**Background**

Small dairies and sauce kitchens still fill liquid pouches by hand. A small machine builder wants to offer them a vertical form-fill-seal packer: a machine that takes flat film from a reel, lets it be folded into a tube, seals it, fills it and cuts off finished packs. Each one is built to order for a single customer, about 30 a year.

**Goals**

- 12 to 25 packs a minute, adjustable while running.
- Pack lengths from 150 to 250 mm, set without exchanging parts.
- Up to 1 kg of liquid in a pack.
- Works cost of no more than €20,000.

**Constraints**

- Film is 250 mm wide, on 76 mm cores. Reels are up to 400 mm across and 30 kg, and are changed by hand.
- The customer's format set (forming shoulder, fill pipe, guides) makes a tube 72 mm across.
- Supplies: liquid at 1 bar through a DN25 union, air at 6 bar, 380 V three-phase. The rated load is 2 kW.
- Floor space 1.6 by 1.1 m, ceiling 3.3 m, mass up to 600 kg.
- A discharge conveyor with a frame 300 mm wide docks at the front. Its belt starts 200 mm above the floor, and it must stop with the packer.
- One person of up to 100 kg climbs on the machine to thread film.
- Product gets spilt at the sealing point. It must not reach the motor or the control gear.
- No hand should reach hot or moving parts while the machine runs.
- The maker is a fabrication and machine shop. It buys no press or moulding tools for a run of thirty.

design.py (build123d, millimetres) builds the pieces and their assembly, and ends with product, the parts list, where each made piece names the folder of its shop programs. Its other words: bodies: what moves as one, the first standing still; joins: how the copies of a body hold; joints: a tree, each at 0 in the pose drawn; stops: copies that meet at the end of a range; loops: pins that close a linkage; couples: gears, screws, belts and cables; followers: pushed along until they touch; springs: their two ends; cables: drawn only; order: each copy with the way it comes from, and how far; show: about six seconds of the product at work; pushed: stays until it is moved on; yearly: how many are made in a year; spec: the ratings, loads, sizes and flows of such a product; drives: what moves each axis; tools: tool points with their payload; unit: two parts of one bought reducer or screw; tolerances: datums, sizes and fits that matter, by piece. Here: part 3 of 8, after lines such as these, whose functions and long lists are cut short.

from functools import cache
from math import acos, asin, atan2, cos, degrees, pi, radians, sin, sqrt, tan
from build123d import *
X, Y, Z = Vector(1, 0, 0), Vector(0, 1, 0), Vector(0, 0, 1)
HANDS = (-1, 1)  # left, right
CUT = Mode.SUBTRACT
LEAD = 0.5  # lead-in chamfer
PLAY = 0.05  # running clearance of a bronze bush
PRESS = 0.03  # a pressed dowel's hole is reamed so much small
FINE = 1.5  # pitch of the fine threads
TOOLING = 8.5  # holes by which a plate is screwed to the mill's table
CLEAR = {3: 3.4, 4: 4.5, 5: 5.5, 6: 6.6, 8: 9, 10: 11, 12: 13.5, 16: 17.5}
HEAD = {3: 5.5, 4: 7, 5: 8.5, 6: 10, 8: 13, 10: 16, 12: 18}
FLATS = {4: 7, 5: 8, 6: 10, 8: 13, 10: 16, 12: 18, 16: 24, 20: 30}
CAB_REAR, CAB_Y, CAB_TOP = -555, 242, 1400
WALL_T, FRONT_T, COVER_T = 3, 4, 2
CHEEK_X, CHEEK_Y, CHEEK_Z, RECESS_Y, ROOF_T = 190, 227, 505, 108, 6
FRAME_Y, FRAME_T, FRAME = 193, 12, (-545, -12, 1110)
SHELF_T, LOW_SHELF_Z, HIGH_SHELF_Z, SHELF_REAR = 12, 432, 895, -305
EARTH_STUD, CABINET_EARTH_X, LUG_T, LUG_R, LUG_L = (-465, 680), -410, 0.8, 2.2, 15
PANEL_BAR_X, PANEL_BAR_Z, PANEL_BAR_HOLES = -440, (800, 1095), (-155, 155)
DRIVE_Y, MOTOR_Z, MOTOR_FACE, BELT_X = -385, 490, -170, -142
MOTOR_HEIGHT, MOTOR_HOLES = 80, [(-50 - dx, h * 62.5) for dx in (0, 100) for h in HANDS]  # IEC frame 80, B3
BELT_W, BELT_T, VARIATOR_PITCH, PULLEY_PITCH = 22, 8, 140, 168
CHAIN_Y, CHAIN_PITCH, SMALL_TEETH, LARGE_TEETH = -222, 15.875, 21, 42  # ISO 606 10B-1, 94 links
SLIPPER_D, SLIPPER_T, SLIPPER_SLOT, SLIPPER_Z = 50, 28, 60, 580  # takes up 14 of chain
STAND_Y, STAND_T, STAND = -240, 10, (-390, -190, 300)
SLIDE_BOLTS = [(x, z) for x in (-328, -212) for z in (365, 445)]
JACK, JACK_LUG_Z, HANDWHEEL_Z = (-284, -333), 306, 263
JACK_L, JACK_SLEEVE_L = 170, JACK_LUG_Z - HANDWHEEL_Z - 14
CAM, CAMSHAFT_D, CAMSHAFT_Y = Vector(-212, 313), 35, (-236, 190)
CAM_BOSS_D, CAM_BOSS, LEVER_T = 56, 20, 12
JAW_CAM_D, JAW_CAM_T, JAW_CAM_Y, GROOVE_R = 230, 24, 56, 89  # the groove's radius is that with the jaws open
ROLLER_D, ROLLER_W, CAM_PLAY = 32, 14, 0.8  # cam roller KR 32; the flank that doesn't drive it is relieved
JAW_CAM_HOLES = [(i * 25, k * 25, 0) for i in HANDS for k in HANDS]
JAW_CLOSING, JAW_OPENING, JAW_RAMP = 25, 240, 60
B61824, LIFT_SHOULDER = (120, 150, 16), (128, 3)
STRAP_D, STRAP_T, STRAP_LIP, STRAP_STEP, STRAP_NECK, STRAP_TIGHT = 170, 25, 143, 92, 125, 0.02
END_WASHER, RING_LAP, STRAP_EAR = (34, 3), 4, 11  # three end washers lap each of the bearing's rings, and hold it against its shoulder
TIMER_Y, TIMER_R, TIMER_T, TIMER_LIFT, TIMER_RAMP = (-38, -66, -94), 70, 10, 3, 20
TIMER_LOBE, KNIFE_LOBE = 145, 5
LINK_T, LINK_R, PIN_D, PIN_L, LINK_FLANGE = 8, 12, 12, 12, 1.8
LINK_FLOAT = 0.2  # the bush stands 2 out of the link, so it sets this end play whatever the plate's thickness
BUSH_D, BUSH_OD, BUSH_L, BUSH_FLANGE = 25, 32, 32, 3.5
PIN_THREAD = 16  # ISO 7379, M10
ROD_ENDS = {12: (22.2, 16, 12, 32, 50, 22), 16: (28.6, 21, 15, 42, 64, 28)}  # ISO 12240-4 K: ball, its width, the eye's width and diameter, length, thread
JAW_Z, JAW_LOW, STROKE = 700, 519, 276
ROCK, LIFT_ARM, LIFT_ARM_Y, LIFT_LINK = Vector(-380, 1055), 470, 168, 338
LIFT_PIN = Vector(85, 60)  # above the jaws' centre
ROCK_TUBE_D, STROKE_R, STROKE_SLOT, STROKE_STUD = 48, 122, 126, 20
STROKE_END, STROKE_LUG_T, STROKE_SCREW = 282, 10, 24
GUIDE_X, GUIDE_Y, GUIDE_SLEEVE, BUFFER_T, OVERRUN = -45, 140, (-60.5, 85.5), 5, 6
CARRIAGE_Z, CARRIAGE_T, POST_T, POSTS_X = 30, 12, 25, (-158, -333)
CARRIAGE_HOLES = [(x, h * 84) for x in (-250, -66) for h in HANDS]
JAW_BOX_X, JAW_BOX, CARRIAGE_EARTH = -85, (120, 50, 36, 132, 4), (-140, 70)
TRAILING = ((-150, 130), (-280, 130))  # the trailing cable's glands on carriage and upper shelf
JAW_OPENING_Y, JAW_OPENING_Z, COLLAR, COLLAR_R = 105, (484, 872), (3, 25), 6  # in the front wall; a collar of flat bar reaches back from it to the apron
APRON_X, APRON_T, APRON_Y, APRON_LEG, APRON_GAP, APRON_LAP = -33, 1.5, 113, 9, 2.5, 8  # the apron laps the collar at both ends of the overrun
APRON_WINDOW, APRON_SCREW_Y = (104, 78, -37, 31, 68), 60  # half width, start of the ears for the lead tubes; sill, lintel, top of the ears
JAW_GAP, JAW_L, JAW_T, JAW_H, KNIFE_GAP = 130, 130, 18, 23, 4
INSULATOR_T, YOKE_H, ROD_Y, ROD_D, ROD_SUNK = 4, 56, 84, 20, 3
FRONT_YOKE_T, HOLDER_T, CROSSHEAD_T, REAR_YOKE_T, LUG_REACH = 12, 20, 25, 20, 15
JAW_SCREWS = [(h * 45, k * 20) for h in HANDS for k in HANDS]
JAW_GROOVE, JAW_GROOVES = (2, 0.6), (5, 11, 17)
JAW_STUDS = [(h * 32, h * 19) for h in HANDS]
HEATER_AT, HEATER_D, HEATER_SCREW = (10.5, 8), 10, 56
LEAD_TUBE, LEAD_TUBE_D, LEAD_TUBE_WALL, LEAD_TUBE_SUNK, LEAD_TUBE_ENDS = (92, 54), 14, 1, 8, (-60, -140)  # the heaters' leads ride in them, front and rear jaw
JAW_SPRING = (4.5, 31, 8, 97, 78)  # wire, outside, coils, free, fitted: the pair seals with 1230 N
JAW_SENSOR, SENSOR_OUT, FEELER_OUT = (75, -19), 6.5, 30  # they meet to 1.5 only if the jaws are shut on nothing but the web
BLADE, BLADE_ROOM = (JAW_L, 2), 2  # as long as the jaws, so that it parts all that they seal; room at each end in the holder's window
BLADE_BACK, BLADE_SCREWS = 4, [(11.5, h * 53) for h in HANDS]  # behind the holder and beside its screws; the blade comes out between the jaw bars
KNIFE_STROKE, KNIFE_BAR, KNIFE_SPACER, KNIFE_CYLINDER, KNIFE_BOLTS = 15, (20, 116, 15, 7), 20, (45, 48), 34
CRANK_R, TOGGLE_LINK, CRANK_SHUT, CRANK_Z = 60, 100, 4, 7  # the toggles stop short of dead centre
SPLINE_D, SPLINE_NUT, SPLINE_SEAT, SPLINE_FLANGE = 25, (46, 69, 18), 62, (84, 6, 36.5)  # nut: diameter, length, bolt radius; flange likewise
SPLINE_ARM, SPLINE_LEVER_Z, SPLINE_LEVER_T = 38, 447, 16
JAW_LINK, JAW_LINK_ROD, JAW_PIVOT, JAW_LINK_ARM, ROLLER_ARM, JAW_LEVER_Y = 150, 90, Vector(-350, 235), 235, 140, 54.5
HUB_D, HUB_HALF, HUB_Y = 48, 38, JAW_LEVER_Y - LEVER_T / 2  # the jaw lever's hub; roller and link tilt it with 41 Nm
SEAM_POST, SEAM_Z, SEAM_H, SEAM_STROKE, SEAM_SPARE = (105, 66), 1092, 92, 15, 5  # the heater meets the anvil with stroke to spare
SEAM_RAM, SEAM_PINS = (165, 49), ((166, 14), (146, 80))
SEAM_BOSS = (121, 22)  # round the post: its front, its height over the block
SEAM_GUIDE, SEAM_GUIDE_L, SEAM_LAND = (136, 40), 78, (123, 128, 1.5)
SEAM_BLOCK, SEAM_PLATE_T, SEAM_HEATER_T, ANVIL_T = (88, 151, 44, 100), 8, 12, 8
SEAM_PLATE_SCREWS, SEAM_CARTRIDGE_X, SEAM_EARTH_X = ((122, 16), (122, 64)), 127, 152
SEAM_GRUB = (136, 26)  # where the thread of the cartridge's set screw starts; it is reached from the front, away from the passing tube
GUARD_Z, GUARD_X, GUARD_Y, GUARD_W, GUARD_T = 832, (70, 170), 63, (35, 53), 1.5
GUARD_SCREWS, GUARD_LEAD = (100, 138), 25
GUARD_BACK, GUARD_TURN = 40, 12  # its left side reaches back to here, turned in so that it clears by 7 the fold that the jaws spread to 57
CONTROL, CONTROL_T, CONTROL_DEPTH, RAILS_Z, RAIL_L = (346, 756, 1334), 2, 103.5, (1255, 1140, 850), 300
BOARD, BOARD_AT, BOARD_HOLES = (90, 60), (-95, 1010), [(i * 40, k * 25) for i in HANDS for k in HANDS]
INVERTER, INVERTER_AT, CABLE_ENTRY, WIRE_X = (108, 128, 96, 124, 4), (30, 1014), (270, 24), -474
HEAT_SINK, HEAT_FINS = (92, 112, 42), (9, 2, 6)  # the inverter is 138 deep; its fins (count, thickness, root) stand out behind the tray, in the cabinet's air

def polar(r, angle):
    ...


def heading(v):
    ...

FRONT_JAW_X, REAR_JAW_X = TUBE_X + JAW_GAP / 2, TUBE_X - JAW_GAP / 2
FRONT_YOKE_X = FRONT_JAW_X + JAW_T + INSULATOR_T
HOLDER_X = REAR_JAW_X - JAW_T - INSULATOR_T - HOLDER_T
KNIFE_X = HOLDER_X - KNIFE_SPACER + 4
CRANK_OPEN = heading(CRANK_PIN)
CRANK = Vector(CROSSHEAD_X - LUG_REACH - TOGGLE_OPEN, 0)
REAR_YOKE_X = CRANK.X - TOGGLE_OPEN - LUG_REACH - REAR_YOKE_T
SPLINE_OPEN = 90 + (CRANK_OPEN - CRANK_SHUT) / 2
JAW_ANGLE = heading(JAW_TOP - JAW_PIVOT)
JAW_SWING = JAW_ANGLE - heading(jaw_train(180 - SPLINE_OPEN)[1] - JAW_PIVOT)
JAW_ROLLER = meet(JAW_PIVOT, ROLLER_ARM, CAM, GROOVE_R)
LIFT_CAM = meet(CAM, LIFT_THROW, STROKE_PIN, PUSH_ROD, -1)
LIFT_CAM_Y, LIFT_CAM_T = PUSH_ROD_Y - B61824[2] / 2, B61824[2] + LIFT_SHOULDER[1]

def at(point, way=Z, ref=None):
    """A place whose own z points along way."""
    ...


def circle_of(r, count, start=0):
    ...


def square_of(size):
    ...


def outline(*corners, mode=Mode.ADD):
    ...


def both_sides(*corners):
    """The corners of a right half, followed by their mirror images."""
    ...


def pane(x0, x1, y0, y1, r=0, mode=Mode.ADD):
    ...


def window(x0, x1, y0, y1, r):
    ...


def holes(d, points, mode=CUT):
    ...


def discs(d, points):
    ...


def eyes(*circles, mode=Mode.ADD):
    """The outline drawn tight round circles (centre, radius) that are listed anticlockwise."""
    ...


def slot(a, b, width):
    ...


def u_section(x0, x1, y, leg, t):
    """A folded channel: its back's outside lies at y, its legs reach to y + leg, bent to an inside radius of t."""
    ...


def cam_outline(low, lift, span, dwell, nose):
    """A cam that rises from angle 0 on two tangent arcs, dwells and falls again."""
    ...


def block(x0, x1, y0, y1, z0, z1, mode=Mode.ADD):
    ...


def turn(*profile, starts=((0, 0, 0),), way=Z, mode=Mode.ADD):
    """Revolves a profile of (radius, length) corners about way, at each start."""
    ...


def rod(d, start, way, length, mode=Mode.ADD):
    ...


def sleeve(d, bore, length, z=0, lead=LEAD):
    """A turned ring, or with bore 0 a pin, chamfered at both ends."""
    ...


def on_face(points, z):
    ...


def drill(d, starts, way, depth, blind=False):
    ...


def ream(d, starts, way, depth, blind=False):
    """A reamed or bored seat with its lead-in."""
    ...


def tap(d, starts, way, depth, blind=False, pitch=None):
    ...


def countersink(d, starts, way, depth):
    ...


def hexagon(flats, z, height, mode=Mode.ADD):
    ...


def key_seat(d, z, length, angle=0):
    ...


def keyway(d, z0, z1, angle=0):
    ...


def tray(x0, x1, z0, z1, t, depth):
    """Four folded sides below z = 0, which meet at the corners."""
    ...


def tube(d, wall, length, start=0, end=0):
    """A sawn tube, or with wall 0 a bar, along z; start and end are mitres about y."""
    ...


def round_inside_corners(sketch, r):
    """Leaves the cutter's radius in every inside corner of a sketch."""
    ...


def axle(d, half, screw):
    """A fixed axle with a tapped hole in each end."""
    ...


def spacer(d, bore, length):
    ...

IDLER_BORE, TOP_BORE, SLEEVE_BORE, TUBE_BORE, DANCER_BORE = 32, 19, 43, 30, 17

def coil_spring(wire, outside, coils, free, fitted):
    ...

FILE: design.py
def make_chain_slipper():
    """Pushed against the chain along its slot and clamped to the stand plate"""
    with BuildPart() as p:
        sleeve(SLIPPER_D, 0, SLIPPER_T, lead=1)
        tap(10, [(0, 0, SLIPPER_T)], -Z, SLIPPER_T)
    return p.part


def make_jack_sleeve():
    return spacer(22, 12.5, JACK_SLEEVE_L)


def make_jack_lug():
    reach = JACK[1] - STAND_Y + STAND_T
    with BuildPart() as p:
        with BuildSketch():
            outline((-30, -reach), (-20, -18, 8), (20, -18, 8), (30, -reach))
            slot((0, 0), (0, -30), 12.5)
        extrude(amount=SHELF_T)
    return p.part


MOTOR_BED_X = (MOTOR_FACE - 175, MOTOR_FACE - 25)
MOTOR_BED_Z = MOTOR_Z - MOTOR_HEIGHT - STAND_T


def make_motor_slide():
    """Slotted, so that the jack screw can set the belt and with it the speed."""
    with BuildPart() as p:
        with BuildSketch():
            pane(*MOTOR_BED_X, 335, 475, 8)
            for x, z in SLIDE_BOLTS:
                slot((x, z - 12), (x, z + 12), 9.5)
        extrude(amount=STAND_T)
    return p.part


def make_motor_bed():
    root = STAND_Y - 2 * STAND_T
    with BuildPart() as p:
        with BuildSketch():
            outline((MOTOR_BED_X[0], root), (MOTOR_BED_X[0], DRIVE_Y - 80, 12), (MOTOR_BED_X[1], DRIVE_Y - 80, 12), (MOTOR_BED_X[1], root))
            holes(CLEAR[8], [(MOTOR_FACE + x, DRIVE_Y + y) for x, y in MOTOR_HOLES])
        extrude(amount=STAND_T)
        tap(12, on_face([JACK], STAND_T), -Z, STAND_T)
    return p.part


def vee(pitch, rim):
    """The two flanks and the floor of a groove for the wide belt, as (radius, length) about its middle."""
    floor, slope = (pitch - BELT_T) / 2, tan(radians(13))
    half = lambda r: BELT_W / 2 - (floor + BELT_T - r) * slope
    return [(rim, -half(rim)), (floor, -half(floor)), (floor, half(floor)), (rim, half(rim))]


PULLEY_R, PULLEY_HUB, PULLEY_DISH, PULLEY_HOLES = PULLEY_PITCH / 2 + 4, 24, (70, 8), circle_of(17, 6, 30)
PULLEY = [(10, -16), (PULLEY_R, -16), *vee(PULLEY_PITCH, PULLEY_R), (PULLEY_R, 16), (PULLEY_HUB, 16), (PULLEY_HUB, 33), (PULLEY_HUB - 1, 34), (10, 34), (9.5, 33.5), (9.5, -15.5)]


def make_worm_pulley():
    r, floor = PULLEY_DISH
    with BuildPart() as p:
        turn(*PULLEY)
        turn((PULLEY_HUB, floor), (r, floor), (r, 16), (PULLEY_HUB, 16), mode=CUT)
        keyway(19, -16, 34)
        tap(6, [(PULLEY_HUB, 0, 25)], -X, 14)
        drill(6, on_face(PULLEY_HOLES, 34), -Z, 50)
    return p.part


def keyed_shaft(d, y0, y1, keys):
    """A shaft that is placed by side(0): its own z is -y. Each key is (y, length)."""
    with BuildPart() as p:
        sleeve(d, 0, y1 - y0, -y1, 1)
        for y, length in keys:
            key_seat(d, -y, length)
    return p.part


COUNTER_KEYS = ((CHAIN_Y - 36, 40), (DRIVE_Y, 56))
CAM_BODIES = ((LIFT_CAM_Y, LIFT_CAM_T), (JAW_CAM_Y, JAW_CAM_T))
CAM_KEYS = ((CHAIN_Y, 25), *((y + (t + CAM_BOSS) / 2, 32) for y, t in CAM_BODIES))


def make_countershaft():
    return keyed_shaft(25, DRIVE_Y - 44, 36 - FRAME_Y, COUNTER_KEYS)


def make_camshaft():
    return keyed_shaft(CAMSHAFT_D, *CAMSHAFT_Y, CAM_KEYS)


# Cams and levers
LIFT_SEAT = Vector((LIFT_CAM - CAM).X, -(LIFT_CAM - CAM).Y)
INNER_KEEPS = [LIFT_SEAT + c for c in circle_of((B61824[0] - END_WASHER[0]) / 2 + RING_LAP, 3, heading(LIFT_SEAT))]
OUTER_KEEPS = circle_of((B61824[1] + END_WASHER[0]) / 2 - RING_LAP, 3, 60)
STRAP_FACE = (STRAP_T + B61824[2]) / 2


def cam_boss(t):
    """Boss, bore, keyway and set screw of a cam t thick; the key times it."""
    rod(CAM_BOSS_D, (0, 0, t), Z, CAM_BOSS)
    ream(CAMSHAFT_D, [(0, 0, t + CAM_BOSS)], -Z, t + CAM_BOSS)
    keyway(CAMSHAFT_D, 0, t + CAM_BOSS)
    tap(8, [(CAM_BOSS_D / 2, 0, t + CAM_BOSS / 2)], -X, 12)


def make_lift_cam():
    """An eccentric that carries the strap's ball bearing."""
    (d, _, width), (shoulder, t) = B61824, LIFT_SHOULDER
    with BuildPart() as p:
        rod(d, LIFT_SEAT, Z, width)
        rod(shoulder, LIFT_SEAT + Z * width, Z, t)
        cam_boss(LIFT_CAM_T)
        tap(8, INNER_KEEPS, Z, LIFT_CAM_T)
    return p.part


def make_lift_strap():
    """Of steel, so that it grows as the bearing's ring does."""
    with BuildPart() as p:
        with BuildSketch() as s:
            Circle(STRAP_D / 2)
            pane(0, STRAP_NECK, -18, 18, 3)
            discs(2 * STRAP_EAR, OUTER_KEEPS)
            round_inside_corners(s, 10)
        extrude(amount=STRAP_T)
        with BuildSketch(Plane.XY.offset(STRAP_FACE)):
            Circle(STRAP_STEP)
            discs(4 * STRAP_EAR, OUTER_KEEPS)
        extrude(amount=STRAP_T, mode=CUT)
        ream(B61824[1] - STRAP_TIGHT, [(0, 0, STRAP_FACE)], -Z, B61824[2])
        drill(STRAP_LIP, [(0, 0, STRAP_FACE)], -Z, STRAP_FACE)
        tap(8, on_face(OUTER_KEEPS, STRAP_FACE), -Z, STRAP_FACE)
        tap(16, [(STRAP_NECK, 0, STRAP_T / 2)], -X, 32, True)
    return p.part


def groove_centre(angle):
    """The middle of the groove at a camshaft angle. Both ramps are harmonic, and rise by the relief more than the roller does."""
    ramp = lambda start: (1 - cos(pi * min(max((angle - start) / JAW_RAMP, 0), 1))) / 2
    relief = degrees((CAM_PLAY - 2 * PLAY) / ROLLER_ARM)
    swing = (JAW_SWING + relief) * (ramp(JAW_CLOSING) - ramp(JAW_OPENING)) - relief / 2
    point = JAW_PIVOT + polar(ROLLER_ARM, heading(JAW_ROLLER - JAW_PIVOT) - swing) - CAM
    return polar(point.length, angle - heading(point))


def groove_wall(side_of):
    """The outer (1) or inner (-1) wall of the groove, in arcs."""
    ramps = [[start + JAW_RAMP * k / 24 for k in range(25)] for start in (JAW_CLOSING, JAW_OPENING)]
    angles = [*ramps[0], (ramps[0][-1] + JAW_OPENING) / 2, *ramps[1], (ramps[1][-1] + JAW_CLOSING + 360) / 2, JAW_CLOSING]
    normal = lambda a: (groove_centre(a + 1e-4) - groove_centre(a - 1e-4)).normalized().cross(Z)
    points = [groove_centre(a) + normal(a) * (side_of * (ROLLER_D + CAM_PLAY) / 2) for a in angles]
    return Wire([Edge.make_three_point_arc(*points[k : k + 3]) for k in range(0, len(points) - 1, 2)])


def make_jaw_cam():
    """The groove's outer flank shuts the jaws and holds them on a true dwell; the inner one opens them."""
    with BuildPart() as p:
        rod(JAW_CAM_D, (0, 0, 0), Z, JAW_CAM_T)
        extrude(Face(groove_wall(1), [groove_wall(-1)]), amount=ROLLER_W, dir=Z, mode=CUT)
        cam_boss(JAW_CAM_T)
        drill(TOOLING, JAW_CAM_HOLES, Z, JAW_CAM_T)
    return p.part


def timing_cam(lobe):
    with BuildPart() as p:
        with BuildSketch():
            cam_outline(TIMER_R, TIMER_LIFT, TIMER_RAMP, lobe, 58)
        extrude(amount=TIMER_T)
        rod(60, (0, 0, TIMER_T), Z, 14)
        ream(CAMSHAFT_D, [(0, 0, 24)], -Z, 24)
        tap(6, [(30, 0, 17)], -X, 16)
    return p.part


@cache
def make_timing_cam():
    return timing_cam(TIMER_LOBE)


def make_knife_cam():
    return timing_cam(KNIFE_LOBE)


def make_jaw_lever():
    roller_pin = polar(ROLLER_ARM, heading(JAW_ROLLER - JAW_PIVOT) - JAW_ANGLE)
    with BuildPart() as p:
        with BuildSketch():
            eyes(((0, 0), 36), (roller_pin, 18), ((150, 0), 18))
            eyes(((0, 0), 36), ((JAW_LINK_ARM, 0), 14))
            holes(HUB_D + 0.3, [(0, 0)])
        extrude(amount=LEVER_T)
        ream(12, on_face([roller_pin], LEVER_T), -Z, LEVER_T)
        tap(12, [(JAW_LINK_ARM, 0, LEVER_T)], -Z, LEVER_T)
    return p.part


def make_lever_hub():
    """Welded into the jaw lever; the flanges of its two bushes lie between the stud's shoulder and its end washer."""
    return bushed_tube(HUB_D, HUB_HALF)


JAW_STUD = FRAME_Y - HUB_Y - HUB_HALF - BUSH_FLANGE - 0.1
JOURNAL, STUD_TAIL, STUD_THREAD = 2 * (HUB_HALF + BUSH_FLANGE) + 0.3, 30, 22


def make_jaw_stud():
    """Bolted through the right bearing wall; the jaw lever rocks on its journal."""
    body, end, r = JAW_STUD, JAW_STUD + JOURNAL, BUSH_D / 2
    with BuildPart() as p:
        turn(
            (0, -STUD_TAIL), (6.5, -STUD_TAIL), (8, 1.5 - STUD_TAIL), (8, 0), (19.5, 0), (20, LEAD), (20, body - LEAD), (19.5, body), (r, body),
            (r, end - LEAD), (r - LEAD, end), (0, end)
        )
        tap(8, [(0, 0, end)], -Z, 18, True)
    return p.part


@cache
def make_end_washer():
    with BuildPart() as p:
        with BuildSketch():
            Circle(END_WASHER[0] / 2)
            Circle(CLEAR[8] / 2, mode=CUT)
        extrude(amount=END_WASHER[1])
    return p.part


def link(length):
    with BuildPart() as p:
        with BuildSketch():
            eyes(((0, 0), LINK_R), ((length, 0), LINK_R))
        extrude(amount=LINK_T)
        ream(16, [(0, 0, 0), (length, 0, 0)], Z, LINK_T)
    return p.part


@cache
def make_lift_link():
    return link(LIFT_LINK)


@cache
def make_toggle_link():
    return link(TOGGLE_LINK)


def bushed_tube(d, half):
    """Its two seats are reamed in line after welding."""
    with BuildPart() as p:
        sleeve(d, TUBE_BORE, 2 * half, -half)
        for h in HANDS:
            ream(BUSH_OD, [(0, 0, h * half)], -Z * h, BUSH_L + 2, True)
    return p.part


ROCK_HALF = FRAME_Y - BUSH_FLANGE - 0.3


def make_rock_tube():
    return bushed_tube(ROCK_TUBE_D, ROCK_HALF)


def make_rock_axle():
    return axle(BUSH_D, FRAME_Y + FRAME_T, 8)


@cache
def make_lift_arm():
    with BuildPart() as p:
        with BuildSketch():
            eyes(((0, 0), 38), ((LIFT_ARM, 0), 14))
            holes(ROCK_TUBE_D + 0.3, [(0, 0)])
        extrude(amount=LEVER_T)
        tap(10, [(LIFT_ARM, 0, LEVER_T)], -Z, LEVER_T)
    return p.part


def make_stroke_arm():
    with BuildPart() as p:
        with BuildSketch():
            eyes(((0, 0), 38), ((STROKE_R + STROKE_SLOT, 0), 22))
            pane(STROKE_R, STROKE_END, -22, 22)
            holes(ROCK_TUBE_D + 0.3, [(0, 0)])
            slot((STROKE_R, 0), (STROKE_R + STROKE_SLOT, 0), 16.3)
        extrude(amount=LEVER_T)
    return p.part


STROKE_SCREW_AT = (STROKE_SCREW, LEVER_T + STROKE_STUD / 2)


def make_stroke_lug():
    """Welded to the arm's end; the screw that sets the pack length turns in it."""
    with BuildPart() as p:
        with BuildSketch():
            outline((-22, 0), (40, 0, 4), (40, 38, 12), (6, 38, 12), (-22, LEVER_T))
            holes(10.5, [STROKE_SCREW_AT])
        extrude(amount=STROKE_LUG_T)
    return p.part

def make_stroke_stud():
    """The nut of the setting screw. Its threaded pin carries the rod end on one side, and clamps it to the arm on the other."""
    with BuildPart() as p:
        block(-16, 16, -16, 34, 0, STROKE_STUD)
        tap(16, [(0, 0, STROKE_STUD)], -Z, STROKE_STUD)
        tap(10, [(16, STROKE_SCREW, STROKE_STUD / 2)], -X, 32)
    return p.part


# Ball spline
SPLINE_BUSH_FLANGE, SPLINE_FLOAT = 2, 1  # the shaft stands on its lower bush; the end play takes up the scatter of the welded shelves
SPLINE_FOOT = LOW_SHELF_Z + SHELF_T + SPLINE_BUSH_FLANGE
SPLINE_L, SPLINE_JOURNAL = HIGH_SHELF_Z - SPLINE_BUSH_FLANGE - SPLINE_FLOAT - SPLINE_FOOT, 20


def make_spline_lever():
    with BuildPart() as p:
        with BuildSketch():
            eyes(((0, 0), 22), ((SPLINE_ARM, 0), 13))
        extrude(amount=SPLINE_LEVER_T)
        ream(SPLINE_D, [(0, 0, SPLINE_LEVER_T)], -Z, SPLINE_LEVER_T)
        tap(12, [(SPLINE_ARM, 0, SPLINE_LEVER_T)], -Z, SPLINE_LEVER_T)
        ream(8 - PRESS, [(0, -22, SPLINE_LEVER_T / 2)], Y, 44)
    return p.part


def make_spline_cap():
    with BuildPart() as p:
        turn((12.5, -SHELF_T), (21.48, -SHELF_T), (21.98, LEAD - SHELF_T), (21.98, 0), (37.5, 0), (38, LEAD), (38, 7.5), (37.5, 8), (12.5, 8), (12, 7.5), (12, LEAD - SHELF_T))
        drill(CLEAR[6], on_face(circle_of(30, 3), 8), -Z, 8)
    return p.part


# Jaw carriage
@cache
def make_guide_shaft():
    with BuildPart() as p:
        sleeve(BUSH_D, 0, HIGH_SHELF_Z + SHELF_T - LOW_SHELF_Z, lead=1)
    return p.part


@cache
def make_buffer():
    with BuildPart() as p:
        with BuildSketch():
            Circle(21)
            Circle(BUSH_D / 2 + 0.5, mode=CUT)
        extrude(amount=BUFFER_T)
    return p.part


def make_carriage_plate():
    beside_apron, (_, tongue, *_) = APRON_Y + 2, APRON_WINDOW
    nose = [
        (-76, 186, 15), (LIFT_PIN.X + 24, 186, 6), (LIFT_PIN.X + 24, 152, 6), (-10, 152, 8), (-10, beside_apron, 4), (APRON_X - 1, beside_apron, 5),
        (APRON_X - 1, 107, 2), (-46, 107, 5), (-46, tongue, 5), (APRON_X, tongue, 3)
    ]
    right = [(POSTS_X[1], 102, 3), (-176, 102, 10), (-176, 152, 12), *nose]
    left = [(POSTS_X[1], 102, 3), (-120, 102, 20), *nose]
    with BuildPart() as p:
        with BuildSketch():
            outline(*right, *[(x, -y, r) for x, y, r in reversed(left)])
            holes(44.3, [(GUIDE_X, h * GUIDE_Y) for h in HANDS])
            window(-180, -122, -55, 55, 20)
            window(-320, -285, -55, 55, 15)
            holes(TOOLING, CARRIAGE_HOLES)
        extrude(amount=CARRIAGE_T)
        tap(4, on_face([*((JAW_BOX_X, h * JAW_BOX[3] / 2) for h in HANDS), CARRIAGE_EARTH], CARRIAGE_T), -Z, CARRIAGE_T)
        tap(16, on_face(TRAILING[:1], CARRIAGE_T), -Z, CARRIAGE_T, pitch=FINE)
        tap(4, [(APRON_X, h * APRON_SCREW_Y, CARRIAGE_T / 2) for h in HANDS], -X, 10, True)
        tap(5, on_face([CRANK + c for c in circle_of(SPLINE_FLANGE[2], 4, 45)], CARRIAGE_T), -Z, CARRIAGE_T)
        ream(SPLINE_SEAT, on_face([CRANK], CARRIAGE_T), -Z, CARRIAGE_T)
    return p.part


def make_apron():
    """A folded channel that rides with the jaws and covers the front wall's opening over the whole stroke, so that no end of it passes an edge."""
    half, ear, sill, lintel, top = APRON_WINDOW
    lap = COLLAR[0] + APRON_LAP + OVERRUN
    low, high = JAW_OPENING_Z[0] - lap - JAW_LOW - STROKE, JAW_OPENING_Z[1] + lap - JAW_LOW
    with BuildPart() as p:
        with BuildSketch(Plane.XZ.offset(-low)):
            u_section(-APRON_Y, APRON_Y, 0, APRON_LEG, APRON_T)
        extrude(amount=low - high)
        with BuildSketch():
            outline(*both_sides((half, sill, 5), (half, top, 5), (ear, top, 5), (ear, lintel, 5)))
            discs(CLEAR[4], [(h * APRON_SCREW_Y, CARRIAGE_Z + CARRIAGE_T / 2) for h in HANDS])
        extrude(amount=APRON_T, mode=CUT)
    return p.part


@cache
def make_guide_sleeve():
    return bushed_tube(44, (GUIDE_SLEEVE[1] - GUIDE_SLEEVE[0]) / 2)


@cache
def make_rod_post():
    with BuildPart() as p:
        with BuildSketch():
            outline((-18, CARRIAGE_Z), (-18, -19, 12), (18, -19, 12), (18, CARRIAGE_Z))
        extrude(amount=POST_T)
        ream(24, [(0, 0, POST_T)], -Z, POST_T)
    return p.part


@cache
def make_lift_lug():
    low = CARRIAGE_Z + CARRIAGE_T - LIFT_PIN.Y
    with BuildPart() as p:
        with BuildSketch():
            outline((-20, low), (20, low), (14, 14, 10), (-14, 14, 10))
        extrude(amount=LEVER_T)
        tap(10, [(0, 0, LEVER_T)], -Z, LEVER_T)
    return p.part


def make_double_crank():
    """Screwed under the spline's nut."""
    with BuildPart() as p:
        with BuildSketch():
            eyes(((-CRANK_R, 0), LINK_R), ((0, 0), 27))
            eyes(((0, 0), 27), ((CRANK_R, 0), LINK_R))
            holes(SPLINE_D + 1, [(0, 0)])
        extrude(amount=LEVER_T)
        drill(CLEAR[5], on_face(circle_of(SPLINE_NUT[2], 6, SPLINE_OPEN - CRANK_OPEN), LEVER_T), -Z, LEVER_T)
        tap(10, [(h * CRANK_R, 0, LEVER_T) for h in HANDS], -Z, LEVER_T)
    return p.part


@cache
def make_link_lug():
    with BuildPart() as p:
        with BuildSketch():
            outline((LUG_REACH, -20), (LUG_REACH, 20), (-13, 13, 9), (-13, -13, 9))
        extrude(amount=LEVER_T)
        tap(10, [(0, 0, LEVER_T)], -Z, LEVER_T)
    return p.part


JAW_ROD_L = FRONT_YOKE_X - REAR_YOKE_X - REAR_YOKE_T + 2 * ROD_SUNK
ROD_HOLES = [(h * ROD_Y, 0) for h in HANDS]


@cache
def make_jaw_rod():
    return axle(ROD_D, JAW_ROD_L / 2, 8)


def yoke_outline(ear=0):
    """With an ear to the left (-1) or right (1), it carries a lead tube."""
    y, z = LEAD_TUBE
    outline(*both_sides((ROD_Y, -YOKE_H / 2, 8), (ROD_Y + 17, -17, 8), (ROD_Y + 17, 17, 8), (ROD_Y, YOKE_H / 2, 8)))
    if ear:
        eyes(((ear * y, 0), 9), ((ear * y, z), 10))


def make_front_lead_tube():
    length = FRONT_YOKE_X + LEAD_TUBE_SUNK - LEAD_TUBE_ENDS[0]
    with BuildPart() as p:
        add(tube(LEAD_TUBE_D, LEAD_TUBE_WALL, length))
        drill(10, [(0, -LEAD_TUBE_D / 2, FRONT_JAW_X + JAW_T - HEATER_AT[0] - LEAD_TUBE_ENDS[0])], Y, LEAD_TUBE_D / 2)
    return p.part


def make_rear_lead_tube():
    return tube(LEAD_TUBE_D, LEAD_TUBE_WALL, HOLDER_X + HOLDER_T - LEAD_TUBE_ENDS[1])


def make_front_yoke():
    t = FRONT_YOKE_T
    with BuildPart() as p:
        with BuildSketch():
            yoke_outline(-1)
        extrude(amount=t)
        ream(ROD_D, on_face(ROD_HOLES, 0), Z, ROD_SUNK)
        ream(LEAD_TUBE_D + 0.2, [(-LEAD_TUBE[0], LEAD_TUBE[1], 0)], Z, LEAD_TUBE_SUNK)
        tap(6, on_face([JAW_SENSOR], t), -Z, t)
        countersink(8, on_face(ROD_HOLES, t), -Z, t)
        countersink(5, on_face(JAW_SCREWS, t), -Z, t)
    return p.part


def make_rear_yoke():
    t = REAR_YOKE_T
    with BuildPart() as p:
        with BuildSketch():
            yoke_outline()
        extrude(amount=t)
        ream(ROD_D, on_face(ROD_HOLES, t), -Z, ROD_SUNK)
        drill(CLEAR[8], on_face(ROD_HOLES, t), -Z, t)
    return p.part


CROSSHEAD_GROOVE = (48, 13)  # takes the knife's cylinder when the rear jaw gives way


def make_crosshead():
    t, (width, depth) = CROSSHEAD_T, CROSSHEAD_GROOVE
    with BuildPart() as p:
        with BuildSketch():
            yoke_outline()
        extrude(amount=t)
        block(-width / 2, width / 2, -YOKE_H / 2, YOKE_H / 2, t - depth, t, CUT)
        ream(24, on_face(ROD_HOLES, t), -Z, t)
        drill(CLEAR[8], on_face(JAW_STUDS, t), -Z, t)
    return p.part


def make_jaw_holder():
    t = HOLDER_T
    with BuildPart() as p:
        with BuildSketch():
            yoke_outline(1)
            window(-BLADE[0] / 2 - BLADE_ROOM, BLADE[0] / 2 + BLADE_ROOM, -8, 8, 4)
        extrude(amount=t)
        ream(24, on_face(ROD_HOLES, t), -Z, t)
        drill(LEAD_TUBE_D + 0.2, on_face([LEAD_TUBE], t), -Z, t)
        tap(8, on_face(JAW_STUDS, t), -Z, t)
        tap(8, on_face([JAW_SENSOR], t), -Z, t, pitch=1)
        tap(5, on_face(square_of(KNIFE_BOLTS), t), -Z, t)
        drill(CLEAR[5], on_face(JAW_SCREWS, t), -Z, t)
    return p.part


JAW_SCREW_UP = JAW_SCREWS[-1][1] - KNIFE_GAP / 2


@cache
def make_jaw_bar():
    """Four alike: along x, with the back at z = 0, the grooved face on top and the knife's side at y = 0."""
    depth, up = HEATER_AT
    with BuildPart() as p:
        block(-JAW_L / 2, JAW_L / 2, 0, JAW_H, 0, JAW_T)
        for y in JAW_GROOVES:
            block(-JAW_L / 2, JAW_L / 2, y - JAW_GROOVE[0] / 2, y + JAW_GROOVE[0] / 2, JAW_T - JAW_GROOVE[1], JAW_T, CUT)
        for h in HANDS:
            ream(HEATER_D, [(h * JAW_L / 2, up, depth)], -X * h, JAW_L / 2)
        tap(5, [(h * JAW_SCREWS[-1][0], JAW_SCREW_UP, 0) for h in HANDS], Z, 12.5, True)
        tap(4, [(h * HEATER_SCREW, JAW_H, depth) for h in HANDS], -Y, JAW_H - up)
    return p.part


@cache
def make_jaw_insulator():
    """Glass-filled PPS bears 220 C under load."""
    with BuildPart() as p:
        with BuildSketch():
            pane(-JAW_L / 2, JAW_L / 2, 0, JAW_H + 3, 2)
        extrude(amount=INSULATOR_T)
        drill(CLEAR[5], [(h * JAW_SCREWS[-1][0], JAW_SCREW_UP, INSULATOR_T) for h in HANDS], -Z, INSULATOR_T)
    return p.part


def make_knife_bar():
    """Rides on the cylinder's rod; the holder's window keeps it from turning."""
    depth, length, height, back = KNIFE_BAR
    with BuildPart() as p:
        block(0, depth, -length / 2, length / 2, -height / 2, height / 2)
        block(back, depth, -length / 2, length / 2, -BLADE[1] / 2, height / 2, CUT)
        tap(8, [(0, 0, 0)], X, depth)
        tap(4, on_face(BLADE_SCREWS, -BLADE[1] / 2), -Z, (height - BLADE[1]) / 2)
    return p.part


@cache
def make_knife_spacer():
    r, b = 4.5, CLEAR[5] / 2
    with BuildPart() as p:
        turn((r - 0.3, 0), (r, 0.3), (r, KNIFE_SPACER - 0.3), (r - 0.3, KNIFE_SPACER), (b, KNIFE_SPACER), (b, 0))
    return p.part


BLADE_TIP = REAR_JAW_X - BLADE_BACK - KNIFE_X
BLADE_EDGE = ((BLADE_TIP - 5, -BLADE[0] / 2), (BLADE_TIP, BLADE[0] / 2))  # slanted, so that it slices
BLADE_BEVEL = 25


def make_knife():
    half, t = BLADE[0] / 2, BLADE[1]
    a, b = (Vector(c) for c in BLADE_EDGE)
    out = Vector(b.Y - a.Y, a.X - b.X).normalized()
    with BuildPart() as p:
        with BuildSketch():
            outline((KNIFE_BAR[3], -half, 3), *BLADE_EDGE, (KNIFE_BAR[3], half, 3))
            window(0, KNIFE_BAR[3] + 2.5, -6, 6, 2)  # clears the cylinder's rod
            holes(CLEAR[4], BLADE_SCREWS)
        extrude(amount=t)
        split(bisect_by=Plane(a, z_dir=-(out * sin(radians(BLADE_BEVEL)) + Z * cos(radians(BLADE_BEVEL)))))
    return p.part


@cache
def make_jaw_spring():
    return coil_spring(*JAW_SPRING)


# Seam sealer
SEAM_SLEEVE, SLEEVE_BLOCK = (-40, 76), (20, 127, 43)  # below and above the roof's underside; the block's back, front and left face
SEAM_BORE = 16.2  # reamed through sleeve and block after welding
SEAM_ROOF_Z = CAB_TOP - ROOF_T
SEAM_CORE = (SEAM_HEATER_T - SEAM_LAND[2]) / 2  # the cartridge's axis, from the heater's back


def make_seam_sleeve():
    """Stands on the block, through the roof, and carries the post's nut."""
    with BuildPart() as p:
        sleeve(24, 15, SEAM_SLEEVE[1])
        ream(SEAM_BORE, [(0, 0, SEAM_SLEEVE[1])], -Z, SEAM_SLEEVE[1])
    return p.part


def make_sleeve_block():
    """Welded into the corner of roof and right recess wall; the seam post slides in it."""
    (x0, x1, y), low = SLEEVE_BLOCK, SEAM_SLEEVE[0]
    with BuildPart() as p:
        block(x0, x1, y, RECESS_Y, low, 0)
        ream(SEAM_BORE, [(*SEAM_POST, 0)], -Z, -low)
        tap(8, [(x1, SEAM_POST[1], low / 2)], -X, x1 - SEAM_POST[0])
    return p.part


SEAM_POST_Z, SEAM_POST_TOP, SEAM_THREAD = SEAM_Z + 40, 1510, 70
SEAM_LIMIT_Z = SEAM_ROOF_Z + SEAM_SLEEVE[1] + 12 + 3 + 2  # a cross pin lets the post sink by 3, which keeps the guard above the jaws


def make_seam_post():
    """The sealer hangs on it and is set for height by the nut on top."""
    with BuildPart() as p:
        sleeve(16, 0, SEAM_POST_TOP - SEAM_POST_Z, lead=1.5)
        ream(4 - PRESS, [(8, 0, SEAM_LIMIT_Z - SEAM_POST_Z)], -X, 16)
    return p.part


def make_seam_nut():
    with BuildPart() as p:
        sleeve(44, 0, 12, lead=1)
        tap(16, [(0, 0, 12)], -Z, 12, pitch=FINE)
    return p.part


def make_seam_block():
    (x0, x1, y0, y1), top = SEAM_BLOCK, SEAM_H + SEAM_BOSS[1]
    with BuildPart() as p:
        block(x0, x1, y0, y1, 0, top)
        block(SEAM_BOSS[0], x1, y0, y1, SEAM_H, top, CUT)
        ream(16, [(*SEAM_POST, top)], -Z, top - SEAM_POST_Z + SEAM_Z, True)
        tap(8, [(x0, SEAM_POST[1], SEAM_H - 15)], X, SEAM_POST[0] - x0)
        tap(6, [(x, y0, z) for x, z in SEAM_PLATE_SCREWS], Y, 11, True)
        ream(24, [(SEAM_GUIDE[0], y0, SEAM_GUIDE[1])], Y, y1 - y0)
        tap(5, [(x, GUARD_Y + 10, 0) for x in GUARD_SCREWS], Z, 9, True)
    return p.part


def make_ram_plate():
    t = SEAM_PLATE_T
    with BuildPart() as p:
        with BuildSketch():
            pane(112, 182, 0, SEAM_H, 4)
            holes(ROD_D + 1, [SEAM_GUIDE])
        extrude(amount=t)
        countersink(6, on_face(SEAM_PLATE_SCREWS, t), -Z, t)
        tap(20, on_face([SEAM_RAM], t), -Z, t, pitch=FINE)
        countersink(5, on_face(SEAM_PINS, 0), Z, t)
    return p.part


SEAM_PIN_Y = (-1, SEAM_BLOCK[2] - SEAM_PLATE_T)


@cache
def make_seam_pin():
    with BuildPart() as p:
        length = SEAM_PIN_Y[1] - SEAM_PIN_Y[0]
        sleeve(10, 0, length)
        for z, way in ((0, Z), (length, -Z)):
            tap(5, [(0, 0, z)], way, 10, True)
    return p.part


def make_seam_guide():
    with BuildPart() as p:
        sleeve(ROD_D - PLAY, 0, SEAM_GUIDE_L)
        tap(6, [(0, 0, 0)], Z, 10, True)
    return p.part


SEAM_SLOPE = (Vector(178, 56), Vector(137, 152))
CLOTH_WAY = polar(1, heading(SEAM_SLOPE[1] - SEAM_SLOPE[0]) - 90)
CLOTH_SCREWS = [SEAM_SLOPE[0] + (SEAM_SLOPE[1] - SEAM_SLOPE[0]) * k + Z * ANVIL_T / 2 for k in (0.2, 0.5, 0.8)]  # they pin a PTFE cloth over the anvil


def seam_outline():
    low, high = SEAM_SLOPE
    outline((121, 0, 2), (low.X, 0, 4), (low.X, low.Y, 10), (high.X, high.Y, 4), (121, high.Y, 2))


def make_seam_anvil():
    with BuildPart() as p:
        with BuildSketch():
            seam_outline()
        extrude(amount=ANVIL_T)
        countersink(5, on_face(SEAM_PINS, ANVIL_T), -Z, ANVIL_T)
        tap(4, CLOTH_SCREWS, -CLOTH_WAY, 11.5, True)
    return p.part


def make_seam_heater():
    """Only its raised land meets the fin."""
    t, (inner, outer, proud) = SEAM_HEATER_T, SEAM_LAND
    face = t - proud
    with BuildPart() as p:
        with BuildSketch():
            seam_outline()
        extrude(amount=t)
        for x0, x1 in ((inner - 10, inner), (outer, outer + 60)):
            block(x0, x1, 0, 160, face, t, CUT)
        ream(10.3, on_face(SEAM_PINS, face), -Z, face)  # the plate grows by 0.1 toward each pin when hot
        tap(6, on_face([SEAM_RAM], face), -Z, face)
        countersink(6, on_face([SEAM_GUIDE], face), -Z, face)
        ream(6.5, [(SEAM_CARTRIDGE_X, 0, SEAM_CORE)], Y, 72, True)
        drill(5, [(SEAM_SLOPE[0].X, SEAM_GRUB[1], SEAM_CORE)], -X, SEAM_SLOPE[0].X - SEAM_GRUB[0], True)
        tap(4, [(*SEAM_GRUB, SEAM_CORE)], -X, SEAM_GRUB[0] - SEAM_CARTRIDGE_X)
        tap(4, [(SEAM_EARTH_X, 0, SEAM_CORE)], Y, 8, True)
    return p.part


GUARD_H = SEAM_Z - GUARD_Z
GUARD_TAPER = degrees(atan2((GUARD_W[1] - GUARD_W[0]) / 2, GUARD_H))
GUARD_BEND = at((-GUARD_W[0] / 2, 0, 0), polar(1, 90 + GUARD_TAPER), polar(1, GUARD_TAPER))  # z runs up the bend, y back from the face
GUARD_SLANT = tan(radians(GUARD_TURN))
GUARD_HOLE = GUARD_BEND * at((Y + X * GUARD_SLANT) * (GUARD_X[1] - SEAM_CARTRIDGE_X) + Z * (GUARD_H - GUARD_LEAD), polar(1, 180 - GUARD_TURN), Z)


def make_seam_guard():
    """Face and left side of the tapered channel over the sealer's leads; its face lies at z = 0, its own y points up."""
    t, (low, high) = GUARD_T, (w / 2 for w in GUARD_W)
    back = (Y + X * GUARD_SLANT) * (GUARD_X[1] - GUARD_BACK)
    with BuildPart() as p:
        with BuildSketch(Plane(GUARD_BEND).offset(-5)):
            inner = back + polar(t, -GUARD_TURN)
            outline((0, 0, 2 * t), (3 * high, 0), (3 * high, t), (t * tan(radians(45 + GUARD_TURN / 2)), t, t), (inner.X, inner.Y), (back.X, back.Y))
        extrude(amount=GUARD_H + 10)
        with BuildSketch():
            outline((-high, 0), (low, 0), (high, GUARD_H), (-high, GUARD_H))
        extrude(amount=-GUARD_X[1], mode=Mode.INTERSECT)
        with BuildSketch(Plane(GUARD_HOLE)):
            Circle(5)  # for the heater's lead
        extrude(amount=-t, mode=CUT)
    return p.part


def make_guard_side():
    with BuildPart() as p:
        with BuildSketch():
            pane(GUARD_X[0], GUARD_X[1] - GUARD_T, 0, GUARD_H - 0.5)
        extrude(amount=GUARD_T)
    return p.part


def make_guard_top():
    """Welded into the guard and screwed under the seam block"""
    half = GUARD_W[1] / 2 - GUARD_T - 0.15
    with BuildPart() as p:
        with BuildSketch():
            ends = (SEAM_BLOCK[0], GUARD_X[1] - 18)
            outline(*[(x, (GUARD_X[1] - x) * GUARD_SLANT - half, 2) for x in ends], *[(x, half, 2) for x in ends[::-1]])
            holes(CLEAR[5], [(x, 10) for x in GUARD_SCREWS])
        extrude(amount=WALL_T)
    return p.part


# Control gear
GEAR_SCREWS = [*((h * (RAIL_L / 2 - 8), z) for z in RAILS_Z for h in HANDS), *((INVERTER_AT[0] + s * INVERTER[3] / 2, INVERTER_AT[1]) for s in HANDS)]


def make_control_plate():
    """A tray that reaches to the rear wall and keeps splashes from the gear; cables enter from below. Its own x and y are those of the front view."""
    (width, low, high), (length, gap) = CONTROL, CABLE_ENTRY
    entry = WIRE_X - PANEL_BAR_X + 8
    with BuildPart() as p:
        add(tray(-width / 2, width / 2, low, high, CONTROL_T, CONTROL_DEPTH))
        block(-length / 2, length / 2, low, low + CONTROL_T, entry - gap / 2, entry + gap / 2, CUT)
        with BuildSketch(), Locations((-INVERTER_AT[0], INVERTER_AT[1])):
            RectangleRounded(HEAT_SINK[0] + 3, HEAT_SINK[1] + 3, 2)
        extrude(amount=-CONTROL_T, mode=CUT)
        drill(CLEAR[6], [(y, z, 0) for y in PANEL_BAR_HOLES for z in PANEL_BAR_Z], -Z, CONTROL_T)
        drill(CLEAR[4], [(-y, z, 0) for y, z in GEAR_SCREWS], -Z, CONTROL_T)
        drill(4.2, [(-BOARD_AT[0] - y, BOARD_AT[1] + z, 0) for y, z in BOARD_HOLES], -Z, CONTROL_T)
    return p.part


def make_valve_board():
    """Switches the seam's and the filling's air valves, and times the dose."""
    with BuildPart() as p:
        with BuildSketch():
            Rectangle(*BOARD)
            holes(3.2, BOARD_HOLES)
        extrude(amount=1.6)
    return p.part


# Standard parts
SOCKET = {3: 2.5, 4: 3, 5: 4, 6: 5, 8: 6, 10: 8, 12: 10}
SMALL_SOCKET = {3: 2, 4: 2.5, 5: 3, 6: 4, 8: 5, 10: 6}


def shank(d, length, top=0):
    return [(0, -length), (d / 2 - 0.5, -length), (d / 2, 0.5 - length), (d / 2, top)]


@cache
def cap_screw(d, length):  # ISO 4762
    r = HEAD[d] / 2
    with BuildPart() as p:
        turn(*shank(d, length), (r, 0), (r, 0.9 * d), (0.9 * r, d), (0, d))
        hexagon(SOCKET[d], 0.45 * d, d, CUT)
    return p.part


@cache
def button_screw(d, length):  # ISO 7380
    r, h = {3: 2.85, 4: 3.8, 5: 4.75, 6: 5.25, 8: 7}[d], 0.55 * d
    with BuildPart() as p:
        turn(*shank(d, length), (r, 0), (r, 0.15 * h), (0.8 * r, 0.65 * h), (0.42 * r, h), (0, h))
        hexagon(SMALL_SOCKET[d], 0.3 * h, d, CUT)
    return p.part


@cache
def sunk_screw(d, length):  # ISO 10642
    with BuildPart() as p:
        turn(*shank(d, length, -0.62 * d), (1.12 * d, 0), (0, 0))
        hexagon(SMALL_SOCKET[d], -0.44 * d, d, CUT)
    return p.part


@cache
def set_screw(d, length):  # ISO 4026
    with BuildPart() as p:
        turn(*shank(d, length), (0, 0))
        hexagon(d / 2, -0.4 * length, d, CUT)
    return p.part


def threaded_rod(d, length):
    with BuildPart() as p:
        sleeve(d, 0, length, -length)
    return p.part


def rubber_foot():
    with BuildPart() as p:
        turn((0, -3), (5, -3, 0.8), (5, 0), (0, 0))
    return p.part


@cache
def hex_bolt(d, length):  # ISO 4017
    with BuildPart() as p:
        turn(*shank(d, length), (0, 0))
        hexagon(FLATS[d], 0, {8: 5.3, 10: 6.4, 12: 7.5, 16: 10}[d])
    return p.part


@cache
def nut(d, height=None):  # ISO 4032, or with its height ISO 4035
    with BuildPart() as p:
        hexagon(FLATS[d], 0, height or {4: 3.2, 5: 4.7, 6: 5.2, 8: 6.8, 10: 8.4, 12: 10.8, 16: 14.8}[d])
        drill(d, [(0, 0, 0)], Z, d)
    return p.part


@cache
def ring(d, bore, length):
    with BuildPart() as p:
        turn((bore / 2, 0), (d / 2, 0), (d / 2, length), (bore / 2, length))
    return p.part


def weld_nut():
    with BuildPart() as p:
        turn((0, 0), (8, 0), (8, 1.2), (4.5, 1.2), (4.5, 5), (0, 5))
        tap(5, [(0, 0, 0)], Z, 5)
    return p.part


@cache
def earth_lug(d):  # toothed ring terminal; its barrel lies along x
    with BuildPart() as p:
        with BuildSketch():
            Circle(d)
            pane(0, LUG_L, -1.5, 1.5, 0)
            Circle(d / 2 + 0.15, mode=CUT)
        extrude(amount=LUG_T)
        turn((0, 0), (LUG_R, 0), (LUG_R, 5), (0, 5), starts=[(LUG_L - 5, 0, LUG_R + 0.1)], way=X)
    return p.part


def washer(d):  # ISO 7089
    return ring(*{8: (16, 8.4, 1.6), 10: (20, 10.5, 2), 12: (24, 13, 2.5), 16: (30, 17, 3)}[d])


@cache
def dowel(d, length):  # ISO 2338
    with BuildPart() as p:
        sleeve(d, 0, length, lead=d / 10)
    return p.part


@cache
def shoulder_screw(d, length, thread, thread_length):  # ISO 7379; the shoulder stands on z = 0
    r, top = d / 2 + 2.5, length + 0.7 * d
    with BuildPart() as p:
        turn(*shank(thread, thread_length), (d / 2, 0), (d / 2, length), (r, length), (r, top - 0.5), (r - 0.5, top), (0, top))
        hexagon(d / 2, top - 0.4 * d, d, CUT)
    return p.part


def link_pin():
    return shoulder_screw(PIN_D, PIN_L, 10, PIN_THREAD)


@cache
def bush(bore, d, length, flange_d=0, flange=0):  # ISO 2795 sintered bronze; the flange lies below z = 0
    b, end = (bore + PLAY) / 2, length - flange
    rim = [(flange_d / 2, -flange), (flange_d / 2, 0), (d / 2, 0)] if flange else [(d / 2, 0)]
    with BuildPart() as p:
        turn((b, 0.4 - flange), (b + 0.4, -flange), *rim, (d / 2, end - 0.4), (d / 2 - 0.4, end), (b + 0.4, end), (b, end - 0.4))
    return p.part


def link_bush():
    return bush(PIN_D, 16, PIN_L - LINK_FLOAT, 22, LINK_FLANGE)


def large_bush():
    return bush(BUSH_D, BUSH_OD, BUSH_L, 39, BUSH_FLANGE)


def shaft_bush():
    return bush(20, 24, 20, 30, SPLINE_BUSH_FLANGE)


def race(d, bore, width):
    with BuildPart() as p:
        sleeve(d, bore, width, lead=0.4)
    return p.part


def inner_ring(size):
    return race(size[0] + 0.32 * (size[1] - size[0]), size[0], size[2])


def outer_ring(size):
    return race(size[1], size[0] + 0.32 * (size[1] - size[0]) + 0.2, size[2])


def lock_nut():  # ISO 7040 M10
    with BuildPart() as p:
        hexagon(FLATS[10], 0, 8.4)
        turn((0, 8.4), (7.5, 8.4), (6.4, 11.4), (0, 11.4))
        drill(10, [(0, 0, 0)], Z, 11.4)
    return p.part


@cache
def rod_end(d):
    """About its ball, with the shank along x."""
    ball, _, width, eye, length, thread = ROD_ENDS[d]
    with BuildPart() as p:
        Cylinder(eye / 2, width)
        turn((0, eye / 2 - 3), (width / 2 - 0.5, eye / 2 - 3), (width / 2, eye / 2 + 2), (0.7 * d, eye / 2 + 8), (0.7 * d, length), (0, length), way=X)
        Sphere(ball / 2 + 0.03, rotation=(0, 0, 90), mode=CUT)
        tap(d, [(length, 0, 0)], -X, thread)
    return p.part


@cache
def rod_end_ball(d):
    ball, width = ROD_ENDS[d][:2]
    with BuildPart() as p:
        Sphere(ball / 2)
        Box(ball + 1, ball + 1, width, mode=Mode.INTERSECT)
        drill(d + 0.02, [(0, 0, -width / 2)], Z, width)
    return p.part


def make_roller_stud():
    with BuildPart() as p:
        turn(*shank(12, 25), (12.5, 0), (12.5, 2), (9, 2), (9, 12.6), (12.5, 12.6), (12.5, 14.6), (0, 14.6))
    return p.part


def make_cam_roller():
    r, low, high = ROLLER_D / 2, 0.6, 0.6 + ROLLER_W
    with BuildPart() as p:
        turn((12.6, low), (r, low, 0.6), (r, high, 0.6), (12.6, high), (12.6, 12.5), (9.03, 12.5), (9.03, 2.1), (12.6, 2.1))
    return p.part


def make_spline_shaft():
    """Bought with its ends turned and cross-drilled."""
    with BuildPart() as p:
        with BuildSketch():
            Circle(SPLINE_D / 2)
            holes(4, circle_of(SPLINE_D / 2 + 0.5, 4, 45))
        extrude(amount=SPLINE_L)
        sleeve(20, 0, SPLINE_L + 2 * SPLINE_JOURNAL, -SPLINE_JOURNAL)
        drill(8, [(0, -SPLINE_D / 2, SPLINE_LEVER_Z + SPLINE_LEVER_T / 2 - SPLINE_FOOT)], Y, SPLINE_D)
    return p.part


SPLINE_NUT_Z = CRANK_Z + LEVER_T


def make_spline_nut():
    d, length, bolts = SPLINE_NUT
    with BuildPart() as p:
        with BuildSketch():
            Circle(d / 2)
            Circle((SPLINE_D + 0.2) / 2, mode=CUT)
            discs(4 - PLAY, circle_of(SPLINE_D / 2 + 0.5, 4, 45))
        extrude(amount=length)
        sleeve(d + 6, d - 2, 20, 14)
        tap(5, on_face(circle_of(bolts, 6), 0), Z, 11)
    return p.part
